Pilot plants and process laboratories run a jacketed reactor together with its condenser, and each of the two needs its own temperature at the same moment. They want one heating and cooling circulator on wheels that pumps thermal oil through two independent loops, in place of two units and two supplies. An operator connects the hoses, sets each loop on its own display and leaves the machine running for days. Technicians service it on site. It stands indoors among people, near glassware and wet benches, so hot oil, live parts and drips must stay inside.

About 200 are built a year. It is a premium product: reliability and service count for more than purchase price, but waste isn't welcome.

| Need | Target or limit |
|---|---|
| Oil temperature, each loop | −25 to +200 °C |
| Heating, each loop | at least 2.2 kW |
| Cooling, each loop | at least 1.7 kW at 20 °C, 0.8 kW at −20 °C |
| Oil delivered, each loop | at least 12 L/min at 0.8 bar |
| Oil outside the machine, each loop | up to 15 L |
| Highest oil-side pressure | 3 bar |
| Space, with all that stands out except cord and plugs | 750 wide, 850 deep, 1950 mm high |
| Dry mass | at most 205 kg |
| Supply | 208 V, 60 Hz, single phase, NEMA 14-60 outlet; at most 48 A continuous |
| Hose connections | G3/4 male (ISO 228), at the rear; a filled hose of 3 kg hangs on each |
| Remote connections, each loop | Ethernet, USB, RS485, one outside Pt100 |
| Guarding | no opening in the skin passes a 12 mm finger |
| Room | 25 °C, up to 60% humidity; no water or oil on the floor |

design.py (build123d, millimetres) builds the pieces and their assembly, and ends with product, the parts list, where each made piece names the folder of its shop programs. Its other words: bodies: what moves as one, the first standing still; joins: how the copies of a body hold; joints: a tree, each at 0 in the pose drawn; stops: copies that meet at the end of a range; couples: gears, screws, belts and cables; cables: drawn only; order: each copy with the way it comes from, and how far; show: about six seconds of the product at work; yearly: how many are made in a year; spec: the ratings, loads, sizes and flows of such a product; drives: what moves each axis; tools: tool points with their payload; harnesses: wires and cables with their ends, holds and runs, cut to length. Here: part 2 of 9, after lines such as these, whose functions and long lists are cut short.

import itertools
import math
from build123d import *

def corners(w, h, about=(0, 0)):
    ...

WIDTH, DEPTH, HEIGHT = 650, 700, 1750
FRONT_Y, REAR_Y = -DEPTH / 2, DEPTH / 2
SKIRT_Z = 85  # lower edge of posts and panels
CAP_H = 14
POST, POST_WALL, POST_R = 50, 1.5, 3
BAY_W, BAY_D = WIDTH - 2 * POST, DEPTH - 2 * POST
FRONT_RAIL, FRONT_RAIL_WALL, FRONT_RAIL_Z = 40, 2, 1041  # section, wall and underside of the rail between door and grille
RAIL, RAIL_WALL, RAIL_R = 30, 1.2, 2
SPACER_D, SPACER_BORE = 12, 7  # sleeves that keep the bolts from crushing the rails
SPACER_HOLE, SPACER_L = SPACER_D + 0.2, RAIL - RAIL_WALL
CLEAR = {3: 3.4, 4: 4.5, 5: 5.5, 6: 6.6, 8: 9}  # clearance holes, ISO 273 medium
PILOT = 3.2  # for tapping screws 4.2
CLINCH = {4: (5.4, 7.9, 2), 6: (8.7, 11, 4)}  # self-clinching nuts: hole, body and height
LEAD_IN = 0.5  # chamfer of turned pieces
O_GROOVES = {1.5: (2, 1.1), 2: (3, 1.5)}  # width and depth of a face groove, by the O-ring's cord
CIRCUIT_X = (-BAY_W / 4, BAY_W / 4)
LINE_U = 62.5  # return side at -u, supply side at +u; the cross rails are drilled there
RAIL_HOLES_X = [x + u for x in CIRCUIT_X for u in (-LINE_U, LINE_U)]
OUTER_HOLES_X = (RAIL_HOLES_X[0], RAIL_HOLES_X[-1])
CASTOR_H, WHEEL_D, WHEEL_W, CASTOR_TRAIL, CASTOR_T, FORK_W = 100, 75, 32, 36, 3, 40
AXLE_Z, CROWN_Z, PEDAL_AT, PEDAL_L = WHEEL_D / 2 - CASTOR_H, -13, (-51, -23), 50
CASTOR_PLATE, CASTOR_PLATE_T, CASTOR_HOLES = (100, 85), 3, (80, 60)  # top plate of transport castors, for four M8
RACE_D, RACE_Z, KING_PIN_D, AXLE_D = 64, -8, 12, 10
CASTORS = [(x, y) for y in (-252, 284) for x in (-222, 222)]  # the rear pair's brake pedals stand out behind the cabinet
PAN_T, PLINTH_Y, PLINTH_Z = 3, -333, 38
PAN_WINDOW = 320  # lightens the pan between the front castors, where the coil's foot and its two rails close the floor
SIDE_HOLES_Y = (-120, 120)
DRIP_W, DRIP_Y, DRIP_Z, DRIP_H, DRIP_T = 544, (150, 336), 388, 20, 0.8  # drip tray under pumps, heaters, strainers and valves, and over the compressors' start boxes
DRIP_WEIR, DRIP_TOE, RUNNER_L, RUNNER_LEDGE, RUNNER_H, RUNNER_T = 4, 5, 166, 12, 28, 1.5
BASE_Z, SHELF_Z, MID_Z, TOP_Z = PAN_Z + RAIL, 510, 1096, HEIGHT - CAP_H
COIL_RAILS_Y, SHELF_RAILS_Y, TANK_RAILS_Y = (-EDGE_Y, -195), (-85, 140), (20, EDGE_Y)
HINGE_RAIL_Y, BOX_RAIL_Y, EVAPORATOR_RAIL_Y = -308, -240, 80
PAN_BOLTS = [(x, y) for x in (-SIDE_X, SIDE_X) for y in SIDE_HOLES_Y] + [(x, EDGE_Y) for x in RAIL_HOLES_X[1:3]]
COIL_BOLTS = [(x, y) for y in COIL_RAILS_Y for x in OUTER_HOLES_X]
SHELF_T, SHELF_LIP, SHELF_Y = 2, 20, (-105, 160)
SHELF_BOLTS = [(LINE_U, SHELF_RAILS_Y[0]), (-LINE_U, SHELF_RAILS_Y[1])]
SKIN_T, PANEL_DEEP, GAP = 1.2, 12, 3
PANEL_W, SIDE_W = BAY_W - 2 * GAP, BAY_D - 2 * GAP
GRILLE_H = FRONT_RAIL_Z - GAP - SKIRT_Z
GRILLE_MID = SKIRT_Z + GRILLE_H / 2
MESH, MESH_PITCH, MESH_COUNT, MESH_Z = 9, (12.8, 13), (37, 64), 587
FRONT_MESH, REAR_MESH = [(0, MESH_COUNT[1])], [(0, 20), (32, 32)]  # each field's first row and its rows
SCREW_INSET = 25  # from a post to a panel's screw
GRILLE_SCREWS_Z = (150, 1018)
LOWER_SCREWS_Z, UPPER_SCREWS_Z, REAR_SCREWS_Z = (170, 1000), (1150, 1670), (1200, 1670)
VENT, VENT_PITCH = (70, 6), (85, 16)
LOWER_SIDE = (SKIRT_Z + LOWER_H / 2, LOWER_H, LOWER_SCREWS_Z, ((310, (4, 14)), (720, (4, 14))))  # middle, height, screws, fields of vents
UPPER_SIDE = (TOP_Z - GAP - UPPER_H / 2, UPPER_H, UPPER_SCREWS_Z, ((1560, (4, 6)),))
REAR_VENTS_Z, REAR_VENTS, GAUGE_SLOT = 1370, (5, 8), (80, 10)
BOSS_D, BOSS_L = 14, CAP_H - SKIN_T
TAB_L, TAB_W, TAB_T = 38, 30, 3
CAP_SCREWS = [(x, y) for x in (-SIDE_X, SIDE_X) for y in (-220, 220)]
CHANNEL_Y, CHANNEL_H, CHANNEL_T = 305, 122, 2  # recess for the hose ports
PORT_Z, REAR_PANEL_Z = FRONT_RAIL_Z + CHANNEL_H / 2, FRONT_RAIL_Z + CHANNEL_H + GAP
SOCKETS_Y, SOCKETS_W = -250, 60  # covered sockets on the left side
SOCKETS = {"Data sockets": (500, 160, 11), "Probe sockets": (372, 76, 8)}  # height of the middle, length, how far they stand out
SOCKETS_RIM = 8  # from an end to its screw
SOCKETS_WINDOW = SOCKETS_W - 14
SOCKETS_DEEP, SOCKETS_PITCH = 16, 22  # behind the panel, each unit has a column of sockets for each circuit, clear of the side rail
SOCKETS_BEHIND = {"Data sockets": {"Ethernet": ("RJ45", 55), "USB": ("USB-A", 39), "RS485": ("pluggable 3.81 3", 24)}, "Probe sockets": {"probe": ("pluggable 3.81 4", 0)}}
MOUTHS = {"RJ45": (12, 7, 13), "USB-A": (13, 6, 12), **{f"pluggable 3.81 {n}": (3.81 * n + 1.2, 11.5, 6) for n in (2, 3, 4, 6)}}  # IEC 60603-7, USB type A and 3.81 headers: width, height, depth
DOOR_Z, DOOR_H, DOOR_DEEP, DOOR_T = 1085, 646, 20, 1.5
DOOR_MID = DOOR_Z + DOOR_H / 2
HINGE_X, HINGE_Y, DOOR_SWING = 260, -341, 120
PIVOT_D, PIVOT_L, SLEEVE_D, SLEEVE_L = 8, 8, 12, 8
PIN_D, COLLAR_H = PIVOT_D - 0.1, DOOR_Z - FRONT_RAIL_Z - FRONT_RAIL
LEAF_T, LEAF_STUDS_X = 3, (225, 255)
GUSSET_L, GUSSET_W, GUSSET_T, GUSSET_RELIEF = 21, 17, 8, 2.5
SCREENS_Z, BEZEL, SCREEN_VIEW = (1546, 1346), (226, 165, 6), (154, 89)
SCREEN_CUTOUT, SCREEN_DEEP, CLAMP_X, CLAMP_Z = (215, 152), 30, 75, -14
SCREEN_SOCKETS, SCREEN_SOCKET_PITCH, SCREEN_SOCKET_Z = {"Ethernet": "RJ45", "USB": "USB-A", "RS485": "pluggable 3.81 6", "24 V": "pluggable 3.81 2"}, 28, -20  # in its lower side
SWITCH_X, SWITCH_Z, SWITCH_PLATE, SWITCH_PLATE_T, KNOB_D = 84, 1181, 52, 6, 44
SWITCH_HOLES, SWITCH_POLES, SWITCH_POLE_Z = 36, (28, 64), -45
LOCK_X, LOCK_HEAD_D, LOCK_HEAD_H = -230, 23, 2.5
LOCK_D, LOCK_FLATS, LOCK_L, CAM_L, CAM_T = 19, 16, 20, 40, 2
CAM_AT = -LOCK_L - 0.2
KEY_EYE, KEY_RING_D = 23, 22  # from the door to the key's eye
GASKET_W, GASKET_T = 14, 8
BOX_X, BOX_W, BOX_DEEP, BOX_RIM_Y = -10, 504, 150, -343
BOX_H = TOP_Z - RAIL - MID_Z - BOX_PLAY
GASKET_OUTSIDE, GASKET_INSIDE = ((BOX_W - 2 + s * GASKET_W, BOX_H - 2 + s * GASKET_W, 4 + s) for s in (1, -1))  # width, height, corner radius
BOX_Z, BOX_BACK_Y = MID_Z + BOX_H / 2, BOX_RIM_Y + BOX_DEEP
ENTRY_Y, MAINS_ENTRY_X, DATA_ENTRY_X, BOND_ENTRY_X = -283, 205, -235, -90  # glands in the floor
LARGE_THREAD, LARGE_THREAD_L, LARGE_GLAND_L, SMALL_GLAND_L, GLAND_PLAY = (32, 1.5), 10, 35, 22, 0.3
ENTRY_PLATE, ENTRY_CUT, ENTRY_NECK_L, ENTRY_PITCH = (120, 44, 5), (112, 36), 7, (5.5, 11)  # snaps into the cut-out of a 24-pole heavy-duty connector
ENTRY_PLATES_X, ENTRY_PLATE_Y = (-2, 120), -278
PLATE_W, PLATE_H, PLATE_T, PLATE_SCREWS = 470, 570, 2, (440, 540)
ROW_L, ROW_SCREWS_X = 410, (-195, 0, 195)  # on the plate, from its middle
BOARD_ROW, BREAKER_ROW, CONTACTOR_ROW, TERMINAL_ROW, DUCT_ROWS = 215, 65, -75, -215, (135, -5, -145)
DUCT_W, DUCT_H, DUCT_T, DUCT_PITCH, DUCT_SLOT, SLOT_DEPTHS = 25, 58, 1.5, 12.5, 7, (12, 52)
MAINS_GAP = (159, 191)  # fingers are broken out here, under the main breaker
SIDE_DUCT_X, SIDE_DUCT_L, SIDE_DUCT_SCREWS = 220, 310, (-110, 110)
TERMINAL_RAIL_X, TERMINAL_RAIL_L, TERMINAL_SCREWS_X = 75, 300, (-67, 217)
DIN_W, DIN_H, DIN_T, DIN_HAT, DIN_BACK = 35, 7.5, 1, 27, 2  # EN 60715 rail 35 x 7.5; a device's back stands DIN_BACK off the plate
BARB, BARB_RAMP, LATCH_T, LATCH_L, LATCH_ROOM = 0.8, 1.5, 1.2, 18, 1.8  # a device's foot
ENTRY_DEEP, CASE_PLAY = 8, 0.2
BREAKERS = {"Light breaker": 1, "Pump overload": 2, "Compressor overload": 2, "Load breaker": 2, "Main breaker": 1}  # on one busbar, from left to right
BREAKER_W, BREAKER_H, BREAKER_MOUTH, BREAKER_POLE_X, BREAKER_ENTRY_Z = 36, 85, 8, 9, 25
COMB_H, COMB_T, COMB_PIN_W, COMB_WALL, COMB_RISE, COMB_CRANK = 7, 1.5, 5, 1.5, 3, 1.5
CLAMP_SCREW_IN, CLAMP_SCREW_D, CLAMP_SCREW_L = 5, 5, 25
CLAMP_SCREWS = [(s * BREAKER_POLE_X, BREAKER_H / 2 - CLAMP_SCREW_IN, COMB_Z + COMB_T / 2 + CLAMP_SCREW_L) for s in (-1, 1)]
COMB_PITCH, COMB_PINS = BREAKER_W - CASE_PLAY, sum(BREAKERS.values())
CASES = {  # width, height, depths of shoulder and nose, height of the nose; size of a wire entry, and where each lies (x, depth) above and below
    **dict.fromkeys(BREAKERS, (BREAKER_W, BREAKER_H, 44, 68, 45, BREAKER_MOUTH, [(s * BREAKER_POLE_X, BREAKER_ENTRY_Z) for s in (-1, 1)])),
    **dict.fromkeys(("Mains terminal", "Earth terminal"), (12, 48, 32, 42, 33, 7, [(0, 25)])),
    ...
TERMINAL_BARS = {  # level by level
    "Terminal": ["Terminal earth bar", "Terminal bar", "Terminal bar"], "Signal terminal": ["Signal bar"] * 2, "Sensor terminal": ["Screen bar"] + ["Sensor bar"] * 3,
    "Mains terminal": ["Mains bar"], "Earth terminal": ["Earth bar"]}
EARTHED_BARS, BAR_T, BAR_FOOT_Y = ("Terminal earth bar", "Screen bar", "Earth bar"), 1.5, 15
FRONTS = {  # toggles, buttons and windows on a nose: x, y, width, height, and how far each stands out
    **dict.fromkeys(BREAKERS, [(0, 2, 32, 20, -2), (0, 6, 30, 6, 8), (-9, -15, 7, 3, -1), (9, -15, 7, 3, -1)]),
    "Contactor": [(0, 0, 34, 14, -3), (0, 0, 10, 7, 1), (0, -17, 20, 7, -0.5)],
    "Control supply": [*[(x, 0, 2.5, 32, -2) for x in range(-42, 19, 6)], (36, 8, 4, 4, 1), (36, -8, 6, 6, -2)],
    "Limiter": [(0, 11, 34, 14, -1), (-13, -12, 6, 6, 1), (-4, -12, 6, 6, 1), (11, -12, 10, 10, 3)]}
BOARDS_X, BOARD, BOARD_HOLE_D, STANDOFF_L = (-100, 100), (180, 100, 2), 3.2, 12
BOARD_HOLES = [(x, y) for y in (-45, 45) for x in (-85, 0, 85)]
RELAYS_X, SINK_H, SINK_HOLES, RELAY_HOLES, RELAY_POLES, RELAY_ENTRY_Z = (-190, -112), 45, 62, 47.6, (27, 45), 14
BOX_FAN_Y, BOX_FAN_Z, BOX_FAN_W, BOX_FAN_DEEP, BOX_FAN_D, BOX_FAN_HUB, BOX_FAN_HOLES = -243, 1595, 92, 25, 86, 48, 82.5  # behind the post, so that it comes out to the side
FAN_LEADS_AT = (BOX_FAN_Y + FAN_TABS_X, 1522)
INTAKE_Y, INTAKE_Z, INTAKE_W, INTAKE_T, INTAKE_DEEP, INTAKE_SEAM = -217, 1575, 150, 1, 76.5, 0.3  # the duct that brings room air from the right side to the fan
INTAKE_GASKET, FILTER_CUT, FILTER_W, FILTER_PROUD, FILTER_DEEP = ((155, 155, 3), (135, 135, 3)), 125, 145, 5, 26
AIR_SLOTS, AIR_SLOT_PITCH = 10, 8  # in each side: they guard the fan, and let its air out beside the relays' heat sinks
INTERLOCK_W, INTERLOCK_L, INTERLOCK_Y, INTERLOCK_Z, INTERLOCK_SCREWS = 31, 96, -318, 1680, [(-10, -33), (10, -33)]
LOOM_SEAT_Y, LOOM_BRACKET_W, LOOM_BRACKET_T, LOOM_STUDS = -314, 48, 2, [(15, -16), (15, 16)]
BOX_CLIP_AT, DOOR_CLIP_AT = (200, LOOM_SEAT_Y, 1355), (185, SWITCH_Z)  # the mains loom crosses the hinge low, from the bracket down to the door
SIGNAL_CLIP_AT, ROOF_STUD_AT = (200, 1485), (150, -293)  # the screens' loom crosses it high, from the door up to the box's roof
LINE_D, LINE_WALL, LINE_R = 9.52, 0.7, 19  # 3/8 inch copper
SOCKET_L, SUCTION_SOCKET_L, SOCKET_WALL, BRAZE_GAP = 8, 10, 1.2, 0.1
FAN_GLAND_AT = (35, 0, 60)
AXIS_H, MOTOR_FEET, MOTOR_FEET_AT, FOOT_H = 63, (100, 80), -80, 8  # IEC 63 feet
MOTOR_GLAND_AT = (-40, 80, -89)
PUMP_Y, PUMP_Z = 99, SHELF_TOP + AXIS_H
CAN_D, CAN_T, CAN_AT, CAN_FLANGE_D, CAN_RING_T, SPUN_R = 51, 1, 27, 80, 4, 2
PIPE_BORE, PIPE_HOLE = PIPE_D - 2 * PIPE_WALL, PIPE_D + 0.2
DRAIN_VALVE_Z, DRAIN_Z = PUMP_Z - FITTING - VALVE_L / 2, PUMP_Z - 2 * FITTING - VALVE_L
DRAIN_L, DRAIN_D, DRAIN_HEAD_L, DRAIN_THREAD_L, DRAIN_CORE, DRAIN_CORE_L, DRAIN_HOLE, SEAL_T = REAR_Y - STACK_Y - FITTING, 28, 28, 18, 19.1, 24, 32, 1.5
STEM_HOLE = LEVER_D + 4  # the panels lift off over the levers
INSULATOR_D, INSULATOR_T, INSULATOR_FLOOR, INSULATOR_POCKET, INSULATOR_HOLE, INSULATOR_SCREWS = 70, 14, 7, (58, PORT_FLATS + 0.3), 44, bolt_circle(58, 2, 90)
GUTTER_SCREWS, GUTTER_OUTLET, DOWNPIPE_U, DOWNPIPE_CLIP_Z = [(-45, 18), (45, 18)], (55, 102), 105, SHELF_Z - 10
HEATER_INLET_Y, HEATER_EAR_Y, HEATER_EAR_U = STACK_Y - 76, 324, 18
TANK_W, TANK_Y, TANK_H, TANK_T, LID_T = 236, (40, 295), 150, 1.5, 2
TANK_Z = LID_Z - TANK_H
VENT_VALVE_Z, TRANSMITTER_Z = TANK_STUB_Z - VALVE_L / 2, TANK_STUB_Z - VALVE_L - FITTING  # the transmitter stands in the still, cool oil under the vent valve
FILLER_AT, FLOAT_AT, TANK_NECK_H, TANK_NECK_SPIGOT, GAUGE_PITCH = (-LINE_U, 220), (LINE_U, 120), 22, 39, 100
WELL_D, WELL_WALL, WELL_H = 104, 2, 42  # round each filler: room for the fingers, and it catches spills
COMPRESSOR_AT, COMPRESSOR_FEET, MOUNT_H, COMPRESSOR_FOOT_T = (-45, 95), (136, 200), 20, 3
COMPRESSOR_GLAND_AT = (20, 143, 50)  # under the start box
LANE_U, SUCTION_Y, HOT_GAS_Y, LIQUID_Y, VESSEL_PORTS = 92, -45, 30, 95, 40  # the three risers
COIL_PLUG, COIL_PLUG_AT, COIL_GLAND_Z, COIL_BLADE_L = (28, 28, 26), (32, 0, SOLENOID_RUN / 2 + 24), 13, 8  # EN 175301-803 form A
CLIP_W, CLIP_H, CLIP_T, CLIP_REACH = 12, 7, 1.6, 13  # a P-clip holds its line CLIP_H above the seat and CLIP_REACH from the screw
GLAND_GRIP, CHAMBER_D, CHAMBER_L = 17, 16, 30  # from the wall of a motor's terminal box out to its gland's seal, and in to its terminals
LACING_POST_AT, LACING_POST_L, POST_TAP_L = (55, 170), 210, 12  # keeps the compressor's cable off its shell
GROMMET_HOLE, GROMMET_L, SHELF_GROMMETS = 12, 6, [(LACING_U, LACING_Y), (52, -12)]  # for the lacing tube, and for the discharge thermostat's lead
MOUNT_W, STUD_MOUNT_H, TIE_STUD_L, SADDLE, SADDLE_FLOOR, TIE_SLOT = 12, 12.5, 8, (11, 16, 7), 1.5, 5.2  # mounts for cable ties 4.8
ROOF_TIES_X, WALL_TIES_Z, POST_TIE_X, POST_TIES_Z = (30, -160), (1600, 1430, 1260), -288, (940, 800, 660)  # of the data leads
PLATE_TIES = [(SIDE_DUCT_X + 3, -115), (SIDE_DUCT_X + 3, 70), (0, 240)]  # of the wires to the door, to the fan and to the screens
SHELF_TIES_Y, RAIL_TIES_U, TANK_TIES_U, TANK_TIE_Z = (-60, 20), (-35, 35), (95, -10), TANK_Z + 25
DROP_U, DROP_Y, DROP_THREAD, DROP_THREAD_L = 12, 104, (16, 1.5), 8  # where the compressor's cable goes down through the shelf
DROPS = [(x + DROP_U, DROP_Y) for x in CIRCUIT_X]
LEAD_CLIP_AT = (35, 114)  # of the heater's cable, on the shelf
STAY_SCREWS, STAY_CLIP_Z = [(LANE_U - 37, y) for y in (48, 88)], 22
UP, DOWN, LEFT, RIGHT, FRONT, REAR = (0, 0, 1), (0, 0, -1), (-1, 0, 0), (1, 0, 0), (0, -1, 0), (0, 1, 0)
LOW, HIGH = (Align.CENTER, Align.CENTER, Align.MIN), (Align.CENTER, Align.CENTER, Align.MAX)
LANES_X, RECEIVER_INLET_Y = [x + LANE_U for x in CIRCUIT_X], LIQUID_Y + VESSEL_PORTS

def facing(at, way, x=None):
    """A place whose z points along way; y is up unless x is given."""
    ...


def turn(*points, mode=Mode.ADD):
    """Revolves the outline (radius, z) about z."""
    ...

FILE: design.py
def rims(piece, *circles):
    """The edges of a turned piece at these (radius, z)."""
    return [edge for edge in piece.edges().filter_by(GeomType.CIRCLE) if any(math.dist((edge.radius, edge.arc_center.Z), circle) < 0.001 for circle in circles)]


def rod(d, at, way, length, mode=Mode.ADD):
    with Locations(facing(at, way)):
        Cylinder(d / 2, length, align=LOW, mode=mode)


def drill(d, spots, way, depth):
    with Locations(*[facing(at, way) for at in spots]):
        Cylinder(d / 2, depth, align=LOW, mode=Mode.SUBTRACT)


def holes(d, spots):
    """Through holes along z."""
    with Locations(*spots):
        Hole(d / 2)


def block(xs, ys, zs, mode=Mode.ADD):
    with Locations(tuple(sum(span) / 2 for span in (xs, ys, zs))):
        Box(*(abs(b - a) for a, b in (xs, ys, zs)), mode=mode)


def pad(w, h, r, z0, z1, at=(0, 0), mode=Mode.ADD):
    with BuildSketch(Plane.XY.offset(z0)) as outline:
        with Locations(at):
            RectangleRounded(w, h, r)
    extrude(outline.sketch, amount=z1 - z0, mode=mode)


def hexagon(flats, z0, z1, mode=Mode.ADD):
    with BuildSketch(Plane.XY.offset(z0)) as outline:
        RegularPolygon(flats / 2, 6, major_radius=False)
    extrude(outline.sketch, amount=z1 - z0, mode=mode)


def flatted(d, flats, z0, z1, r=0, mode=Mode.ADD):
    """A round with two flats across y; r is the radius of its four corners."""
    with BuildSketch(Plane.XY.offset(z0)) as outline:
        Circle(d / 2)
        Rectangle(2 * d, flats, mode=Mode.INTERSECT)
        if r:
            below, *_, above = outline.vertices().group_by(Axis.Y)
            fillet(below + above, r)
    extrude(outline.sketch, amount=z1 - z0, mode=mode)


def rounded_path(points, radii):
    """Straights and arcs through the corners."""
    points, edges = [Vector(p) for p in points], []
    start = points[0]
    for a, corner, b, r in zip(points, points[1:], points[2:], radii):
        back, on = (a - corner).normalized(), (b - corner).normalized()
        half = math.radians(back.get_angle(on)) / 2
        enter, leave = corner + back * (r / math.tan(half)), corner + on * (r / math.tan(half))
        edges += [Edge.make_line(start, enter), Edge.make_three_point_arc(enter, corner + (back + on).normalized() * (r / math.sin(half) - r), leave)]
        start = leave
    return edges + [Edge.make_line(start, points[-1])]


def bent_section(points, t, r):
    """Sheet of thickness t to the left of the line through the points, bent at an inside radius r."""
    points = [Vector(p) for p in points]
    ways = [(b - a).normalized() for a, b in zip(points, points[1:])]
    lefts = [Vector(-w.Y, w.X) for w in ways]
    far = [p + (a + b) * (t / (1 + a.dot(b))) for p, a, b in zip(points, lefts[:1] + lefts, lefts + lefts[-1:])]
    outside = [a.cross(b).Z > 0 for a, b in zip(ways, ways[1:])]
    ends = [Edge.make_line(points[k], far[k]) for k in (0, -1)]
    return Face(Wire(rounded_path(points, [r + t * o for o in outside]) + rounded_path(far, [r + t * (not o) for o in outside]) + ends))


def fold(plane, points, t, width):
    """A folded strip whose section lies in the plane, with an inside radius of one thickness."""
    extrude(plane * bent_section(points, t, t), amount=width / 2, both=True)


def tray(w, h, deep, t, lip=0):
    """A sheet with its outer face on z = 0 and four flanges toward -z, notched at the corners; lip turns the two sides out again."""
    across = [(w / 2, -deep), (w / 2, 0), (-w / 2, 0), (-w / 2, -deep)]
    if lip:
        across = [(w / 2 + lip, t - deep), (w / 2, t - deep), *across[1:3], (-w / 2, t - deep), (-w / 2 - lip, t - deep)]
    fold(Plane.XZ, across, t, h - 4 * t)
    fold(Plane.YZ, [(h / 2, -deep), (h / 2, 0), (-h / 2, 0), (-h / 2, -deep)], t, w - 4 * t)


def vents(at, columns, rows):
    with BuildSketch() as slots:
        with Locations(at), GridLocations(*VENT_PITCH, columns, rows):
            SlotOverall(*VENT)
    extrude(slots.sketch, amount=-SKIN_T, mode=Mode.SUBTRACT)


def run(edges, d, wall=0):
    """Sweeps tube, or without a wall round bar, along the edges."""
    with BuildSketch(Plane(edges[0] @ 0, z_dir=edges[0] % 0)) as section:
        Circle(d / 2)
        if wall:
            Circle(d / 2 - wall, mode=Mode.SUBTRACT)
    sweep(section.sketch, Wire(edges))


def u_path(pitch, leg):
    """A U whose ends lie on z = 0, pitch apart along x."""
    a, b = (-pitch / 2, 0, leg), (pitch / 2, 0, leg)
    return [Edge.make_line((-pitch / 2, 0, 0), a), Edge.make_three_point_arc(a, (0, 0, leg + pitch / 2), b), Edge.make_line(b, (pitch / 2, 0, 0))]


def keyseat(width, length, floor, z):
    """A round-ended keyseat on the +y side of a shaft."""
    with BuildSketch(Plane((0, floor, z), x_dir=UP, z_dir=REAR)) as seat:
        SlotOverall(length, width)
    extrude(seat.sketch, amount=width, mode=Mode.SUBTRACT)


def keyway(width, floor, length):
    block((0, floor), (-width / 2, width / 2), (0, length), Mode.SUBTRACT)


def spun_pot(d, t, floor, rim_d, rim):
    """A flanged pot, from the outside of its floor to the face of its rim."""
    revolve(Plane.XZ * bent_section([(0, floor), (d / 2, floor), (d / 2, rim - t), (rim_d / 2, rim - t)], t, SPUN_R), Axis.Z)


def socket(at, way, d=LINE_D, back=0):
    """A braze socket with its floor at the point, on a neck that reaches back from there."""
    length = SOCKET_L if d == LINE_D else SUCTION_SOCKET_L
    rod(d + 2 * SOCKET_WALL, Vector(at) - Vector(way) * back, way, back + length)
    drill(d + BRAZE_GAP, [at], way, length)


def plug_mouths(sockets):
    """Each socket is its kind of plug, and its place with z out of the mouth."""
    for kind, at in sockets:
        with Locations(at):
            Box(*MOUTHS[kind], align=HIGH, mode=Mode.SUBTRACT)


def own_gland(at, cable_d, deep=CHAMBER_L):
    """The M16 gland that a bought unit comes with, and the room behind it in which the cores reach their terminals."""
    with Locations(at):
        Cylinder(DROP_THREAD[0] / 2, SMALL_GLAND_L, align=LOW)
    for z, height in ((0, 4), (GLAND_GRIP - 8, 8)):
        with BuildSketch(Plane(at).offset(z)) as flats:
            RegularPolygon(9.5, 6, major_radius=False)
        extrude(flats.sketch, amount=height)
    with Locations(at):
        Cylinder(cable_d / 2 + 0.05, SMALL_GLAND_L, align=LOW, mode=Mode.SUBTRACT)
        Cylinder(CHAMBER_D / 2, deep, align=HIGH, mode=Mode.SUBTRACT)


def bent_tube(points, d, wall, r):
    with BuildPart() as tube:
        run(rounded_path(points, [r] * len(points)), d, wall)
    return tube.part


def ring(d, bore, t, hole=0, spots=()):
    with BuildPart() as disc:
        turn((bore / 2, 0), (d / 2, 0), (d / 2, t), (bore / 2, t))
        if hole:
            holes(hole, spots)
    return disc.part


def o_ring(bore, cord):
    with BuildPart() as seal:
        Torus((bore + cord) / 2, cord / 2)
    return seal.part


def o_groove(bore, cord, face, into):
    """In the face at that z, toward +z or -z; it squeezes its O-ring by a quarter."""
    middle, (width, depth) = (bore + cord) / 2, O_GROOVES[cord]
    turn(*[(middle + s * width / 2, face + k * into * depth) for s, k in ((-1, 0), (1, 0), (1, 1), (-1, 1))], mode=Mode.SUBTRACT)


def square_tube(plane, side, wall, r, length):
    with BuildSketch(plane) as section:
        RectangleRounded(side, side, r)
        RectangleRounded(side - 2 * wall, side - 2 * wall, r - wall, mode=Mode.SUBTRACT)
    extrude(section.sketch, amount=length / 2, both=True)


GLANDS = {"Fan motor": facing(FAN_GLAND_AT, RIGHT), "Pump motor": facing(MOTOR_GLAND_AT, LEFT), "Compressor": facing(COMPRESSOR_GLAND_AT, DOWN),
          "Coil plug": facing((0, COIL_PLUG[1] / 2, COIL_GLAND_Z), REAR)}


# ======== Frame and base


def make_post():
    with BuildPart() as post:
        square_tube(Plane.XY, POST, POST_WALL, POST_R, TOP_Z - SKIRT_Z)
    return post.part


def make_front_rail():
    with BuildPart() as rail:
        square_tube(Plane.YZ, FRONT_RAIL, FRONT_RAIL_WALL, POST_R, BAY_W)
        drill(PIVOT_D, [(HINGE_X, HINGE_Y - FRONT_Y - FRONT_RAIL / 2, 0)], UP, FRONT_RAIL)
    return rail.part


def drilled_rail(plane, length, spots):
    with BuildPart() as rail:
        square_tube(plane, RAIL, RAIL_WALL, RAIL_R, length)
        holes(SPACER_BORE, spots)
        drill(SPACER_HOLE, spots, UP, RAIL)
    return rail.part


def make_cross_rail():
    return drilled_rail(Plane.YZ, BAY_W, [(x, 0, 0) for x in RAIL_HOLES_X])


def make_side_rail():
    return drilled_rail(Plane.XZ, BAY_D, [(0, y, 0) for y in SIDE_HOLES_Y])


def make_rail_sleeve():
    """Drops through a rail's upper wall onto the lower one, to which its bolt clamps it."""
    with BuildPart() as sleeve:
        Cylinder(SPACER_D / 2, SPACER_L, align=LOW)
        chamfer(sleeve.edges().filter_by(GeomType.CIRCLE), LEAD_IN)
        Hole(SPACER_BORE / 2)
    return sleeve.part


def make_panel_tab():
    """Its edge at x = 0 is welded to a post."""
    with BuildPart() as tab:
        block((0, TAB_L), (-TAB_W / 2, TAB_W / 2), (0, TAB_T))
        fillet(tab.edges().filter_by(Axis.Z).group_by(Axis.X)[-1], 5)
    return tab.part


def make_panel_boss():
    """Tapped M5 through."""
    return ring(BOSS_D, 5, BOSS_L)


def make_port_channel():
    deep = REAR_Y - CHANNEL_Y
    with BuildPart() as channel:
        fold(Plane.YZ, [(-CHANNEL_H / 2, deep), (-CHANNEL_H / 2, 0), (CHANNEL_H / 2, 0), (CHANNEL_H / 2, deep)], CHANNEL_T, BAY_W)
        holes(PIPE_HOLE, [(x, 0) for x in CIRCUIT_X])
        holes(INSULATOR_HOLE, [(x, 0) for x in RAIL_HOLES_X])
        holes(CLINCH[4][0], [(x, y) for x in RAIL_HOLES_X for _, y in INSULATOR_SCREWS])
        holes(LARGE_THREAD[0] + GLAND_PLAY, [(0, 0)])  # cable gland M32
        ears = [(-x - LINE_U - s * HEATER_EAR_U, 0, HEATER_EAR_Y - CHANNEL_Y) for x in CIRCUIT_X for s in (-1, 1)]
        drill(CLEAR[6], ears, FRONT, CHANNEL_H)
    return channel.part


def make_base_pan():
    """The floor, with its front edge folded down as a plinth."""
    rear = BAY_D / 2 + RAIL
    with BuildPart() as pan:
        fold(Plane.YZ, [(FRONT_Y, PLINTH_Z - CASTOR_H), (PLINTH_Y + PAN_T, PLINTH_Z - CASTOR_H), (PLINTH_Y + PAN_T, 0), (rear, 0)], PAN_T, BAY_W - 2)
        pad(BAY_W + 2 * RAIL, BAY_D - 6, 3, 0, PAN_T)
        holes(CLEAR[6], PAN_BOLTS + COIL_BOLTS)
        for d, castors in ((CLEAR[8], CASTORS[:2]), (8, CASTORS[2:])):  # bolts in front, flush-head studs behind
            holes(d, [spot for at in castors for spot in corners(*CASTOR_HOLES, at)])
        pad(PAN_WINDOW, COIL_RAILS_Y[1] - COIL_RAILS_Y[0] - RAIL, 10, 0, PAN_T, (0, sum(COIL_RAILS_Y) / 2), Mode.SUBTRACT)
        stands = corners(*COMPRESSOR_FEET, COMPRESSOR_AT) + [(LANE_U, y + VESSEL_PORTS / 2) for y in (SUCTION_Y, LIQUID_Y)]
        holes(CLEAR[8], [(x + u, y) for x in CIRCUIT_X for u, y in stands])
        holes(CLEAR[5], [(x + LACING_POST_AT[0], LACING_POST_AT[1]) for x in CIRCUIT_X])
    return pan.part


def make_drip_tray():
    """Hangs over the compressors in the condenser's warm air, which dries it, and draws out to the rear. Its rear wall is the lowest, so that it spills behind them."""
    front, rear = DRIP_Y
    with BuildPart() as trough:
        fold(Plane.YZ, [(front, DRIP_H), (front, 0), (rear, 0), (rear, DRIP_H - DRIP_WEIR)], DRIP_T, DRIP_W)
    return trough.part


def make_tray_end():
    """Its two toes drop over the ends of a runner."""
    length = DRIP_Y[1] - DRIP_Y[0]
    with BuildPart() as end:
        block((-length / 2, length / 2), (-DRIP_TOE, DRIP_H), (0, DRIP_T))
        block((-RUNNER_L / 2 - 1, RUNNER_L / 2 + 1), (-DRIP_TOE, 0), (0, DRIP_T), Mode.SUBTRACT)
        fillet(end.edges().filter_by(Axis.Z).group_by(Axis.Y)[0], 2)
    return end.part


def make_tray_runner():
    """An angle whose back, at x = 0, is welded to a rear post; the tray lies on z = 0."""
    with BuildPart() as runner:
        fold(Plane.XZ, [(RUNNER_LEDGE, 0), (0, 0), (0, -RUNNER_H)], RUNNER_T, RUNNER_L)
    return runner.part


def make_shelf():
    front, rear = SHELF_Y
    feet = corners(*MOTOR_FEET, (-LINE_U, PUMP_Y + MOTOR_FEET_AT))  # IEC 63 base
    with BuildPart() as shelf:
        fold(Plane.YZ, [(rear, SHELF_T - SHELF_LIP), (rear, SHELF_T), (front, SHELF_T), (front, SHELF_T - SHELF_LIP)], SHELF_T, BAY_W - 10)
        holes(CLEAR[6], [(x + u, y) for x in CIRCUIT_X for u, y in SHELF_BOLTS + feet])
        holes(DROP_THREAD[0] + GLAND_PLAY, DROPS)  # cable glands M16
        holes(GROMMET_HOLE, [(x + u, y) for x in CIRCUIT_X for u, y in SHELF_GROMMETS])
        holes(PILOT, [(x + LEAD_CLIP_AT[0], y) for x in CIRCUIT_X for y in SHELF_TIES_Y])
        holes(PILOT, [(x + u, y) for x in CIRCUIT_X for u, y in [*STAY_SCREWS, (LEAD_CLIP_AT[0] + CLIP_REACH, LEAD_CLIP_AT[1])]])
        drill(5, [(x + DOWNPIPE_U - CLIP_REACH, rear, DOWNPIPE_CLIP_Z - SHELF_Z) for x in CIRCUIT_X], FRONT, SHELF_T)  # flush-head studs
        for x in LANES_X:  # the risers pass here
            pad(50, LIQUID_Y - SUCTION_Y + 44, 12, 0, SHELF_T, (x, (LIQUID_Y + SUCTION_Y) / 2), Mode.SUBTRACT)
    return shelf.part


def make_castor_plate():
    rivet, race, pin = CROWN_Z - CASTOR_T - 0.2, RACE_D / 2 - 2, KING_PIN_D / 2
    with BuildPart() as plate:
        pad(*CASTOR_PLATE, 6, -CASTOR_PLATE_T, 0)
        holes(CLEAR[8], corners(*CASTOR_HOLES))
        turn((0, -1), (race - 5, -1), (race, RACE_Z), (pin, RACE_Z), (pin, rivet), (pin + 2.5, rivet), (pin, rivet - 2.5), (0, rivet - 2.5))  # upper race and king pin
    return plate.part


def make_castor_fork():
    with BuildPart() as fork:
        half, race, tail = FORK_W / 2 + CASTOR_T, RACE_D / 2, PEDAL_AT[0] - 7
        fold(Plane.YZ, [(half, -CASTOR_H), (half, CROWN_Z), (-half, CROWN_Z), (-half, -CASTOR_H)], CASTOR_T, 2 * WHEEL_D)
        with BuildSketch(Plane.XZ):
            Polygon((race, 0), (-race, 0), (-race, -17), (tail, -19), (tail, -27), (-CASTOR_TRAIL - 10, AXLE_Z - 12), (-CASTOR_TRAIL + 6, AXLE_Z - 12), (race, -21), align=None)
        extrude(amount=WHEEL_D, both=True, mode=Mode.INTERSECT)
        block((-WHEEL_D, -race), (-FORK_W / 2, FORK_W / 2), (-20, 0), Mode.SUBTRACT)
        turn((0, CROWN_Z), (race, CROWN_Z), (race - 2, RACE_Z), (0, RACE_Z))  # lower race
        drill(KING_PIN_D + 0.2, [(0, 0, 0)], DOWN, 20)
        rod(AXLE_D, (-CASTOR_TRAIL, -half, AXLE_Z), REAR, 2 * half)
        for way in (FRONT, REAR):
            rod(16, (-CASTOR_TRAIL, way[1] * half, AXLE_Z), way, 4)
        rod(5, (PEDAL_AT[0], -half, PEDAL_AT[1]), REAR, 2 * half)
    return fork.part


def make_castor_wheel():
    rim, side, hub = WHEEL_D / 2, WHEEL_W / 2, FORK_W / 2 - 0.2
    half = [(AXLE_D / 2 + 0.05, hub), (11, hub), (11, 5), (25, 5), (27, side), (rim, side)]
    with BuildPart() as wheel:
        turn(*half, *[(r, -z) for r, z in half[::-1]])
        fillet(wheel.edges().filter_by(GeomType.CIRCLE).group_by(SortBy.RADIUS)[-1], 4)
    return wheel.part


def make_castor_pedal():
    width = FORK_W - 0.8
    with BuildPart() as pedal:
        rod(8, (0, -width / 2, 0), REAR, width)
        fold(Plane.XZ, [(0, 1), (-16, 0), (-PEDAL_L, -6)], CASTOR_T, width)
        drill(5.1, [(0, -width / 2, 0)], REAR, width)
    return pedal.part


# ======== Skin


def panel_screws(bay, heights, middle):
    return [(s * (bay / 2 - SCREW_INSET), z - middle) for z in heights for s in (-1, 1)]


def mesh_middle(first, rows):
    return 0, MESH_Z - GRILLE_MID + (first + (rows - MESH_COUNT[1]) / 2) * MESH_PITCH[1]


def grille(fields, *openings):
    """Each opening is a diameter and its spots."""
    meshes = []
    with BuildPart() as panel:
        tray(PANEL_W, GRILLE_H, PANEL_DEEP, SKIN_T)
        holes(CLEAR[5], panel_screws(BAY_W, GRILLE_SCREWS_Z, GRILLE_MID))
        for d, spots in openings:
            holes(d, spots)
        for first, rows in fields:
            centre, field = Pos(*mesh_middle(first, rows)), (MESH_PITCH[0] * MESH_COUNT[0], MESH_PITCH[1] * rows)
            squares = [centre * at * Wire.make_rect(MESH, MESH) for at in GridLocations(*MESH_PITCH, MESH_COUNT[0], rows)]
            meshes.append(Face(centre * Wire.make_rect(*field), squares))
            with Locations(centre):
                Box(*field, SKIN_T, align=HIGH, mode=Mode.SUBTRACT)
        extrude(meshes, amount=SKIN_T, dir=DOWN)
    return panel.part


def make_grille_panel():
    return grille(FRONT_MESH)


def from_behind(u, z):
    """The same place in both circuits, on a panel that faces the rear."""
    return [(-x - u, z) for x in CIRCUIT_X]


def drain_openings():
    return [(d, from_behind(-LINE_U, z - GRILLE_MID)) for d, z in ((STEM_HOLE, DRAIN_VALVE_Z), (DRAIN_HOLE, DRAIN_Z))]


def make_rear_grille():
    return grille(REAR_MESH, *drain_openings())


def side_panel(middle, height, screws, fields, sockets=()):
    with BuildPart() as panel:
        tray(SIDE_W, height, PANEL_DEEP, SKIN_T)
        holes(CLEAR[5], panel_screws(BAY_D, screws, middle))
        for z, length, _ in sockets:
            pad(SOCKETS_WINDOW, length - 4 * SOCKETS_RIM, 2, -SKIN_T, 0, (-SOCKETS_Y, z - middle), Mode.SUBTRACT)
            holes(PILOT, [(-SOCKETS_Y, z - middle + s * (length / 2 - SOCKETS_RIM)) for s in (-1, 1)])
        for z, count in fields:
            vents((0, z - middle), *count)
    return panel.part


def make_left_panel():
    return side_panel(*LOWER_SIDE, SOCKETS.values())


def make_right_panel():
    return side_panel(*LOWER_SIDE)

def make_upper_side_panel():
    return side_panel(*UPPER_SIDE)


def make_intake_panel():
    """Takes the filter of the electrical box; it has no vents, whose warm air would be drawn in."""
    middle, height, screws, _ = UPPER_SIDE
    plain = side_panel(middle, height, screws, ())
    with BuildPart() as panel:
        add(plain)
        pad(FILTER_CUT, FILTER_CUT, 2, -SKIN_T, 0, (INTAKE_Y, INTAKE_Z - middle), Mode.SUBTRACT)
    return panel.part


def make_rear_panel():
    height = TOP_Z - GAP - REAR_PANEL_Z
    middle = REAR_PANEL_Z + height / 2
    with BuildPart() as panel:
        tray(PANEL_W, height, PANEL_DEEP, SKIN_T)
        holes(CLEAR[5], panel_screws(BAY_W, REAR_SCREWS_Z, middle))
        with BuildSketch():  # the level gauges are read through these
            with Locations(*[(x, TANK_Z + TANK_H / 2 - middle) for x in CIRCUIT_X]):
                SlotOverall(*GAUGE_SLOT, rotation=90)
        extrude(amount=-SKIN_T, mode=Mode.SUBTRACT)
        vents((0, REAR_VENTS_Z - middle), *REAR_VENTS)
        holes(STEM_HOLE, from_behind(LINE_U, VENT_VALVE_Z - middle))
    return panel.part


def make_top_cover():
    with BuildPart() as cover:
        tray(WIDTH, DEPTH, CAP_H, SKIN_T)
        holes(CLEAR[5], CAP_SCREWS)
        holes(WELL_D - 3 * WELL_WALL, [(x + FILLER_AT[0], FILLER_AT[1]) for x in CIRCUIT_X])  # over the filler wells
    return cover.part


def sockets_behind(name, c):
    """Those of one circuit, by their use."""
    return {use: (kind, facing(((0.5 - c) * SOCKETS_PITCH, y, -SOCKETS_DEEP), DOWN)) for use, (kind, y) in SOCKETS_BEHIND[name].items()}


def socket_unit(name):
    _, length, proud = SOCKETS[name]
    with BuildPart() as unit:
        pad(SOCKETS_W, length, 5, 0, proud)
        chamfer(unit.edges().group_by(Axis.Z)[-1], 2)
        pad(SOCKETS_WINDOW - 1, length - 4 * SOCKETS_RIM - 1, 2, -SOCKETS_DEEP, 0)
        screws = [(0, s * (length / 2 - SOCKETS_RIM), 3) for s in (-1, 1)]
        holes(CLEAR[4], screws)
        drill(9, screws, UP, proud)
        for c in (0, 1):
            plug_mouths(sockets_behind(name, c).values())
    return unit.part


def make_data_sockets():
    return socket_unit("Data sockets")


def make_probe_sockets():
    return socket_unit("Probe sockets")


# ======== Door


def make_door():
    switch = (SWITCH_X, SWITCH_Z - DOOR_MID)
    with BuildPart() as door:
        tray(PANEL_W, DOOR_H, DOOR_DEEP, DOOR_T)
        for z in SCREENS_Z:
            pad(*SCREEN_CUTOUT, 1, -DOOR_T, 0, (0, z - DOOR_MID), Mode.SUBTRACT)
        holes(12, [switch])
        holes(CLEAR[4], corners(SWITCH_HOLES, SWITCH_HOLES, switch))
        with BuildSketch():  # cam lock 19, with its two flats
            with Locations((LOCK_X, 0)):
                Circle(LOCK_D / 2 + 0.1)
                Rectangle(2 * LOCK_D, LOCK_FLATS + 0.2, mode=Mode.INTERSECT)
        extrude(amount=-DOOR_T, mode=Mode.SUBTRACT)
        drill(PIVOT_D + 0.5, [(HINGE_X, -DOOR_H / 2, FRONT_Y - HINGE_Y)], REAR, DOOR_H)
    return door.part


def make_door_gasket():
    """The rim of the electrical box sinks into it."""
    with BuildPart() as gasket:
        pad(*GASKET_OUTSIDE, 0, GASKET_T)
        pad(*GASKET_INSIDE, 0, GASKET_T, mode=Mode.SUBTRACT)
    return gasket.part


def make_hinge_pin():
    r, collar, top = PIN_D / 2, SLEEVE_D / 2, COLLAR_H + PIVOT_L
    with BuildPart() as pin:
        turn((0, -LEAF_T), (r, -LEAF_T), (r, 0), (collar, 0), (collar, COLLAR_H), (r, COLLAR_H), (r, top - 1), (r - 1, top), (0, top))
    return pin.part


def make_hinge_sleeve():
    return ring(SLEEVE_D, PIVOT_D, SLEEVE_L)


def make_hinge_gusset():
    """Ties a sleeve's inner end to the door's skin and side, whose inside corner is the origin."""
    with BuildPart() as gusset:
        with BuildSketch() as outline:
            Rectangle(GUSSET_L, GUSSET_W, align=(Align.MAX, Align.MIN))
            chamfer(outline.vertices(), GUSSET_RELIEF)
        extrude(amount=GUSSET_T)
    return gusset.part


def make_hinge_leaf():
    """Carries the upper pin at its origin, and comes off to lift the door out."""
    studs = [(x - HINGE_X, HINGE_RAIL_Y - HINGE_Y) for x in LEAF_STUDS_X]
    with BuildPart() as leaf:
        pad(60, 53, 4, 0, LEAF_T, (-18, 19))
        holes(PIVOT_D, [(0, 0)])
        holes(7, studs)
    return leaf.part


def screen_sockets():
    first = -(len(SCREEN_SOCKETS) - 1) * SCREEN_SOCKET_PITCH / 2
    return {use: (kind, facing((first + k * SCREEN_SOCKET_PITCH, (1 - SCREEN_CUTOUT[1]) / 2, SCREEN_SOCKET_Z), FRONT)) for k, (use, kind) in enumerate(SCREEN_SOCKETS.items())}


def make_screen_housing():
    w, h, proud = BEZEL
    with BuildPart() as housing:
        pad(w, h, 3, 0, proud)
        chamfer(housing.edges().group_by(Axis.Z)[-1], 2)
        pad(SCREEN_CUTOUT[0] - 1, SCREEN_CUTOUT[1] - 1, 3, -SCREEN_DEEP, 0)
        pad(172, 110, 2, proud - 0.5, proud, mode=Mode.SUBTRACT)
        pad(*SCREEN_VIEW, 0.5, proud - 2, proud, mode=Mode.SUBTRACT)
        with Locations(*[(x, y, CLAMP_Z) for x, y in corners(2 * CLAMP_X, SCREEN_CUTOUT[1] - 1)]):  # the clamps hook in here
            Box(12, 8, 4, mode=Mode.SUBTRACT)
        plug_mouths(screen_sockets().values())
    return housing.part


def make_screen_glass():
    with BuildPart() as glass:
        pad(SCREEN_VIEW[0] - 0.2, SCREEN_VIEW[1] - 0.2, 0.5, BEZEL[2] - 2, BEZEL[2] - 0.6)
    return glass.part


def make_screen_clamp():
    """A hook whose screw bears on the door's inner face."""
    with BuildPart() as clamp:
        block((-5.9, 5.9), (-4, 11), (CLAMP_Z - 2, CLAMP_Z + 2))
        rod(4, (0, 6, -DOOR_T), DOWN, 22)
        rod(7, (0, 6, -DOOR_T - 22), DOWN, 3)
    return clamp.part


def make_switch_plate():
    screws = [(x, y, 2.5) for x, y in corners(SWITCH_HOLES, SWITCH_HOLES)]
    with BuildPart() as plate:
        pad(SWITCH_PLATE, SWITCH_PLATE, 3, 0, SWITCH_PLATE_T)
        fillet(plate.edges().group_by(Axis.Z)[-1], 1)
        holes(8.2, [(0, 0)])
        holes(CLEAR[4], screws)
        drill(8.4, screws, UP, SWITCH_PLATE_T)
    return plate.part


def make_switch_body():
    with BuildPart() as body:
        pad(50, 50, 4, -20, -DOOR_T)
        pad(54, 64, 3, -62, -20)
        drill(8.1, [(0, 0, 0)], DOWN, 16)
        drill(4, [(x, y, -DOOR_T) for x, y in corners(SWITCH_HOLES, SWITCH_HOLES)], DOWN, 12)
        with Locations(*[(x, y, SWITCH_POLE_Z) for x, y in corners(*SWITCH_POLES)]):  # terminals
            Box(7, 2 * ENTRY_DEEP, 7, mode=Mode.SUBTRACT)
    return body.part


def make_switch_knob():
    with BuildPart() as knob:
        turn((0, -15), (4, -15), (4, SWITCH_PLATE_T + 0.2), (KNOB_D / 2, SWITCH_PLATE_T + 0.2), (KNOB_D / 2 - 1, 16), (0, 16))
        with BuildSketch(Plane.XY.offset(16)):
            SlotOverall(KNOB_D - 3, 11)
        extrude(amount=15, taper=4)
        fillet(knob.edges().group_by(Axis.Z)[-1], 1.5)
    return knob.part


def make_lock_barrel():
    with BuildPart() as barrel:
        Cylinder(LOCK_D / 2, LOCK_L, align=HIGH)
        Box(LOCK_D, LOCK_FLATS, 2 * LOCK_L, mode=Mode.INTERSECT)
        Cylinder(LOCK_HEAD_D / 2, LOCK_HEAD_H, align=LOW)
        chamfer(barrel.edges().group_by(Axis.Z)[-1], 1)
        Hole(6.55)
    return barrel.part


def make_lock_plug():
    with BuildPart() as plug:
        rod(13, (0, 0, CAM_AT), UP, LOCK_HEAD_H - CAM_AT)
        block((-1.05, 1.05), (-3.8, 3.8), (LOCK_HEAD_H - 16, LOCK_HEAD_H), Mode.SUBTRACT)
        block((-3, 3), (-3, 3), (CAM_AT - CAM_T + 0.2, CAM_AT))
        drill(4, [(0, 0, CAM_AT - CAM_T)], UP, 8)
    return plug.part


def make_lock_cam():
    """Unlocked, it points down."""
    with BuildPart() as cam:
        pad(16, CAM_L + 8, 7, CAM_AT - CAM_T, CAM_AT, (0, 4 - CAM_L / 2))
        block((-3.05, 3.05), (-3.05, 3.05), (CAM_AT - CAM_T, CAM_AT), Mode.SUBTRACT)
    return cam.part


def make_key():
    """Its eye lies at the origin."""
    shoulder = LOCK_HEAD_H - KEY_EYE
    with BuildPart() as key:
        with BuildSketch(Plane.YZ):
            with Locations((0, -6.5)):
                Ellipse(11, 11.5)
            with Locations((0, shoulder + 3)):
                Rectangle(11.5, 6)
            with Locations((0, shoulder - 8)):
                Rectangle(7.5, 16)
            with Locations(*[(4.2, shoulder - z) for z in (4, 7, 10, 13)]):
                RegularPolygon(1.5, 4, mode=Mode.SUBTRACT)
            Circle(2.5, mode=Mode.SUBTRACT)
        extrude(amount=1, both=True)
    return key.part


def make_key_ring():
    with BuildPart() as hoop:
        Torus(KEY_RING_D / 2, 0.9)
    return hoop.part


# ======== Electrical box


def make_electrical_box():
    """Its back lies on z = 0; x runs to the cabinet's left."""
    with BuildPart() as box:
        tray(BOX_W, BOX_H, BOX_DEEP, SKIN_T)
        drill(CLEAR[6], [(BOX_X - x, -BOX_H / 2, BOX_RAIL_Y - BOX_BACK_Y) for x in OUTER_HOLES_X], REAR, BOX_H)
        for (d, _), xs in ((LARGE_THREAD, (MAINS_ENTRY_X, DATA_ENTRY_X)), (DROP_THREAD, (BOND_ENTRY_X,))):  # cable glands M32 and M16
            drill(d + GLAND_PLAY, [(BOX_X - x, 0, ENTRY_Y - BOX_BACK_Y) for x in xs], FRONT, BOX_H)
        with BuildSketch(Plane.XZ), Locations(*[(BOX_X - x, ENTRY_PLATE_Y - BOX_BACK_Y) for x in ENTRY_PLATES_X]):
            RectangleRounded(*ENTRY_CUT, 2)
        extrude(amount=BOX_H, mode=Mode.SUBTRACT)
        keeper = FRONT_Y + LOCK_L - BOX_BACK_Y
        block((0, BOX_W), (DOOR_MID - BOX_Z - 30, DOOR_MID - BOX_Z + 8), (keeper, keeper + CAM_T + 2), Mode.SUBTRACT)  # the lock's cam turns into this slot
        fan = (BOX_FAN_Z - BOX_Z, BOX_FAN_Y - BOX_BACK_Y)
        for side, at in ((-1, fan), (1, (TERMINAL_ROW, fan[1]))):
            with BuildSketch(Plane.YZ):
                with Locations(at), GridLocations(1, AIR_SLOT_PITCH, 1, AIR_SLOTS):
                    SlotOverall(*VENT)
            extrude(amount=side * BOX_W, mode=Mode.SUBTRACT)
        drill(CLINCH[4][0], [(0, *at) for at in corners(BOX_FAN_HOLES, BOX_FAN_HOLES, fan)], LEFT, BOX_W)
        drill(DROP_THREAD[0] + GLAND_PLAY, [(0, FAN_LEADS_AT[1] - BOX_Z, FAN_LEADS_AT[0] - BOX_BACK_Y)], LEFT, BOX_W)
        drill(5, [(0, BOX_CLIP_AT[2] + z - BOX_Z, LOOM_SEAT_Y - y - BOX_BACK_Y) for y, z in LOOM_STUDS], LEFT, BOX_W)  # flush-head studs
        drill(5, [(0, z - BOX_Z, ENTRY_Y - BOX_BACK_Y) for z in WALL_TIES_Z], RIGHT, BOX_W)
        drill(5, [(BOX_X - x, 0, y - BOX_BACK_Y) for x, y in [ROOF_STUD_AT] + [(x, ENTRY_Y) for x in ROOF_TIES_X]], REAR, BOX_H)
        drill(CLINCH[4][0], [(0, INTERLOCK_Z + y - BOX_Z, INTERLOCK_Y + x - BOX_BACK_Y) for x, y in INTERLOCK_SCREWS], RIGHT, BOX_W)
    return box.part


def standoff_spots():
    return [(middle + x, BOARD_ROW + y) for middle in BOARDS_X for x, y in BOARD_HOLES]


def plate_screw_spots():
    """Screws of rails, heat sinks, ducts and tie saddles, each with the thickness that it holds."""
    rails = [(x, row, 1) for row in (BREAKER_ROW, CONTACTOR_ROW) for x in ROW_SCREWS_X] + [(x, TERMINAL_ROW, 1) for x in TERMINAL_SCREWS_X]
    sinks = [(x + s * SINK_HOLES / 2, TERMINAL_ROW, 3) for x in RELAYS_X for s in (-1, 1)]
    ducts = [(x, row, DUCT_T) for row in DUCT_ROWS for x in ROW_SCREWS_X] + [(-SIDE_DUCT_X, DUCT_ROWS[1] + y, DUCT_T) for y in SIDE_DUCT_SCREWS]
    return rails + sinks + ducts + [(*at, SADDLE_FLOOR) for at in PLATE_TIES]


def make_mounting_plate():
    with BuildPart() as plate:
        pad(PLATE_W, PLATE_H, 5, -PLATE_T, 0)
        holes(CLEAR[5], corners(*PLATE_SCREWS))
        holes(PILOT, plate_screw_spots())
        holes(4.2, standoff_spots())
    return plate.part


def top_hat_rail(length, screws):
    with BuildPart() as rail:
        with Locations((0, 0, DIN_H)):
            Box(length, DIN_HAT, DIN_H, align=HIGH)
            Box(length, DIN_W, DIN_T, align=HIGH)
            Box(length, DIN_HAT - 2 * DIN_T, DIN_H - DIN_T, align=HIGH, mode=Mode.SUBTRACT)
        holes(CLEAR[4], [(x, 0) for x in screws])
    return rail.part


def make_device_rail():
    return top_hat_rail(ROW_L, ROW_SCREWS_X)


def make_terminal_rail():
    return top_hat_rail(TERMINAL_RAIL_L, [x - TERMINAL_RAIL_X for x in TERMINAL_SCREWS_X])


def duct_slots(length):
    each_side = int(length / DUCT_PITCH - 1) // 2
    return [k * DUCT_PITCH for k in range(-each_side, each_side + 1)]


def wire_duct(length, screws, gaps):
    """In each gap, from x to x, the fingers of one wall are broken out."""
    low, high = SLOT_DEPTHS
    with BuildPart() as duct:
        Box(length, DUCT_W, DUCT_H, align=LOW)
        with Locations((0, 0, DUCT_T)):
            Box(length, DUCT_W - 2 * DUCT_T, DUCT_H, align=LOW, mode=Mode.SUBTRACT)
        with Locations(*[(x, 0, low) for x in duct_slots(length)]):
            Box(DUCT_SLOT, DUCT_W, high - low, align=LOW, mode=Mode.SUBTRACT)
        for xs in gaps:
            block(xs, (0, DUCT_W), (DUCT_T, DUCT_H), Mode.SUBTRACT)
        holes(CLEAR[4], [(x, 0) for x in screws])
    return duct.part


def make_wire_duct():
    return wire_duct(ROW_L, ROW_SCREWS_X, [MAINS_GAP])


def make_side_duct():
    return wire_duct(SIDE_DUCT_L, SIDE_DUCT_SCREWS, [[row - DUCT_ROWS[1] + s * (DUCT_W / 2 - DUCT_T) for s in (-1, 1)] for row in DUCT_ROWS])


def duct_cover(length):
    with BuildPart() as cover:
        with Locations((0, 0, DUCT_H - 5)):
            Box(length, DUCT_W + 2.4, 5 + DUCT_T, align=LOW)
            Box(length, DUCT_W, 5, align=LOW, mode=Mode.SUBTRACT)
    return cover.part


def rail_foot(width):
    """Takes an EN 60715 rail along x without play: a fixed barb above, and one on a springy latch below."""
    edge, face = DIN_W / 2, DIN_H - DIN_BACK
    side = [(edge - BARB + BARB_RAMP, 0), (edge - BARB, face - 2 * DIN_T), (edge - BARB, face - DIN_T), (edge, face - DIN_T), (edge, face)]
    with BuildSketch(Plane.YZ) as foot:
        Polygon(*side, *[(-y, z) for y, z in side[::-1]], align=None)
        for y, z in ((-edge, face), (-edge - LATCH_T - LATCH_ROOM, 0)):
            with Locations((y, z)):
                Rectangle(LATCH_ROOM, LATCH_L - z, align=Align.MIN)
    extrude(foot.sketch, amount=width, both=True, mode=Mode.SUBTRACT)


def terminal_bar(name, level):
    """Joins the two clamps of a terminal's level, which lies on z = 0; an earth bar's foot bears on the rail."""
    _, height, _, _, _, mouth, entries = CASES[name]
    length = height - 2 * ENTRY_DEEP
    with BuildPart() as bar:
        Box(mouth - 1, length, BAR_T)
        with GridLocations(1, length - mouth, 1, 2):
            Box(mouth, mouth, mouth)
        if TERMINAL_BARS[name][level] in EARTHED_BARS:
            with Locations((0, BAR_FOOT_Y)):
                Box(mouth - 1, BAR_T, entries[level][1] + DIN_BACK - DIN_H, align=HIGH)
    return bar.part


def rail_device(name):
    """A case that snaps onto its rail, with wire entries above and below and a clamp screw over each."""
    width, height, shoulder, deep, nose, mouth, entries = CASES[name]
    face = DIN_H - DIN_BACK
    steps = [(x, height / 2 - CLAMP_SCREW_IN - 7 * sum(u == x and other < z for u, other in entries)) for x, z in entries]
    screws = [(x, s * y, shoulder + face - 2) for x, y in steps for s in (-1, 1)]
    bars = [Pos(0, 0, entries[level][1]) * terminal_bar(name, level) for level in range(len(TERMINAL_BARS.get(name, ())))]
    with BuildPart() as case:
        Box(width - CASE_PLAY, height, shoulder + face, align=LOW)
        Box(width - CASE_PLAY, nose, deep + face, align=LOW)
        chamfer(case.edges().group_by(Axis.Z)[-1], 0.6)
        rail_foot(width)
        if entries:
            with Locations(*[(x, s * height / 2, z) for x, z in entries for s in (-1, 1)]):
                Box(mouth, 2 * ENTRY_DEEP, mouth, mode=Mode.SUBTRACT)
            drill(mouth - 0.5, screws, UP, 2)
            with Locations(*screws):
                Box(0.8, mouth - 1.5, 0.8, align=HIGH, mode=Mode.SUBTRACT)
        if bars:
            add(bars, mode=Mode.SUBTRACT)
        if name in BREAKERS:
            drill(CLAMP_SCREW_D, CLAMP_SCREWS, DOWN, CLAMP_SCREW_L)
        for x, y, w, h, proud in FRONTS.get(name, ()):
            if proud < 0:
                pad(w, h, 1, deep + face + proud, deep + face, (x, y), Mode.SUBTRACT)
            else:
                pad(w, h, 1, shoulder, deep + face + proud, (x, y))
    return case.part


def comb_section(top, side=1):
    """Up a pin from its tip, over the crank to that side, and on to y = top."""
    line = [(-ENTRY_DEEP, 0), (0, 0), (COMB_RISE, side * COMB_CRANK), (top, side * COMB_CRANK)]
    return [(y, z - COMB_T / 2) for y, z in line] + [(y, z + COMB_T / 2) for y, z in line[::-1]]


def make_busbar_comb():
    """One pole: its pins are cranked into the plane z = 0, and reach down into the breakers, whose tops lie on y = 0."""
    with BuildPart() as comb:
        with BuildSketch(Plane.YZ):
            Polygon(*comb_section(COMB_RISE + COMB_H), align=None)
        extrude(amount=((COMB_PINS - 1) * COMB_PITCH + COMB_PIN_W) / 2, both=True)
        with Locations((0, (COMB_RISE - ENTRY_DEEP) / 2)), GridLocations(COMB_PITCH, 1, COMB_PINS - 1, 1):
            Box(COMB_PITCH - COMB_PIN_W, COMB_RISE + ENTRY_DEEP, BREAKER_MOUTH, mode=Mode.SUBTRACT)
    return comb.part


def make_busbar_cover():
    """Keeps the two combs apart and fingers off them; its lips hook under their cranks."""
    length = COMB_PINS * COMB_PITCH
    with BuildPart() as cover:
        Box(length, COMB_RISE + COMB_H + COMB_WALL, COMB_T + 2 * (COMB_CRANK + COMB_WALL), align=(Align.CENTER, Align.MIN, Align.CENTER))
        chamfer(cover.edges().group_by(Axis.Y)[-1], LEAD_IN)
        with BuildSketch(Plane.YZ):
            for side in (-1, 1):
                Polygon(*comb_section(COMB_RISE + COMB_H, side), align=None)
        extrude(amount=length / 2 - COMB_WALL, both=True, mode=Mode.SUBTRACT)
    return cover.part


def make_relay_sink():
    with BuildPart() as sink:
        Box(72, 80, 3, align=LOW)
        Box(10, 80, SINK_H, align=LOW)
        block((-24, 24), (-40, 40), (SINK_H - 5, SINK_H))
        for z in range(9, SINK_H - 6, 6):
            block((-24, 24), (-40, 40), (z, z + 1.5))
        holes(CLEAR[4], [(s * SINK_HOLES / 2, 0) for s in (-1, 1)])
        drill(4, [(0, s * RELAY_HOLES / 2, SINK_H) for s in (-1, 1)], DOWN, 12)
    return sink.part
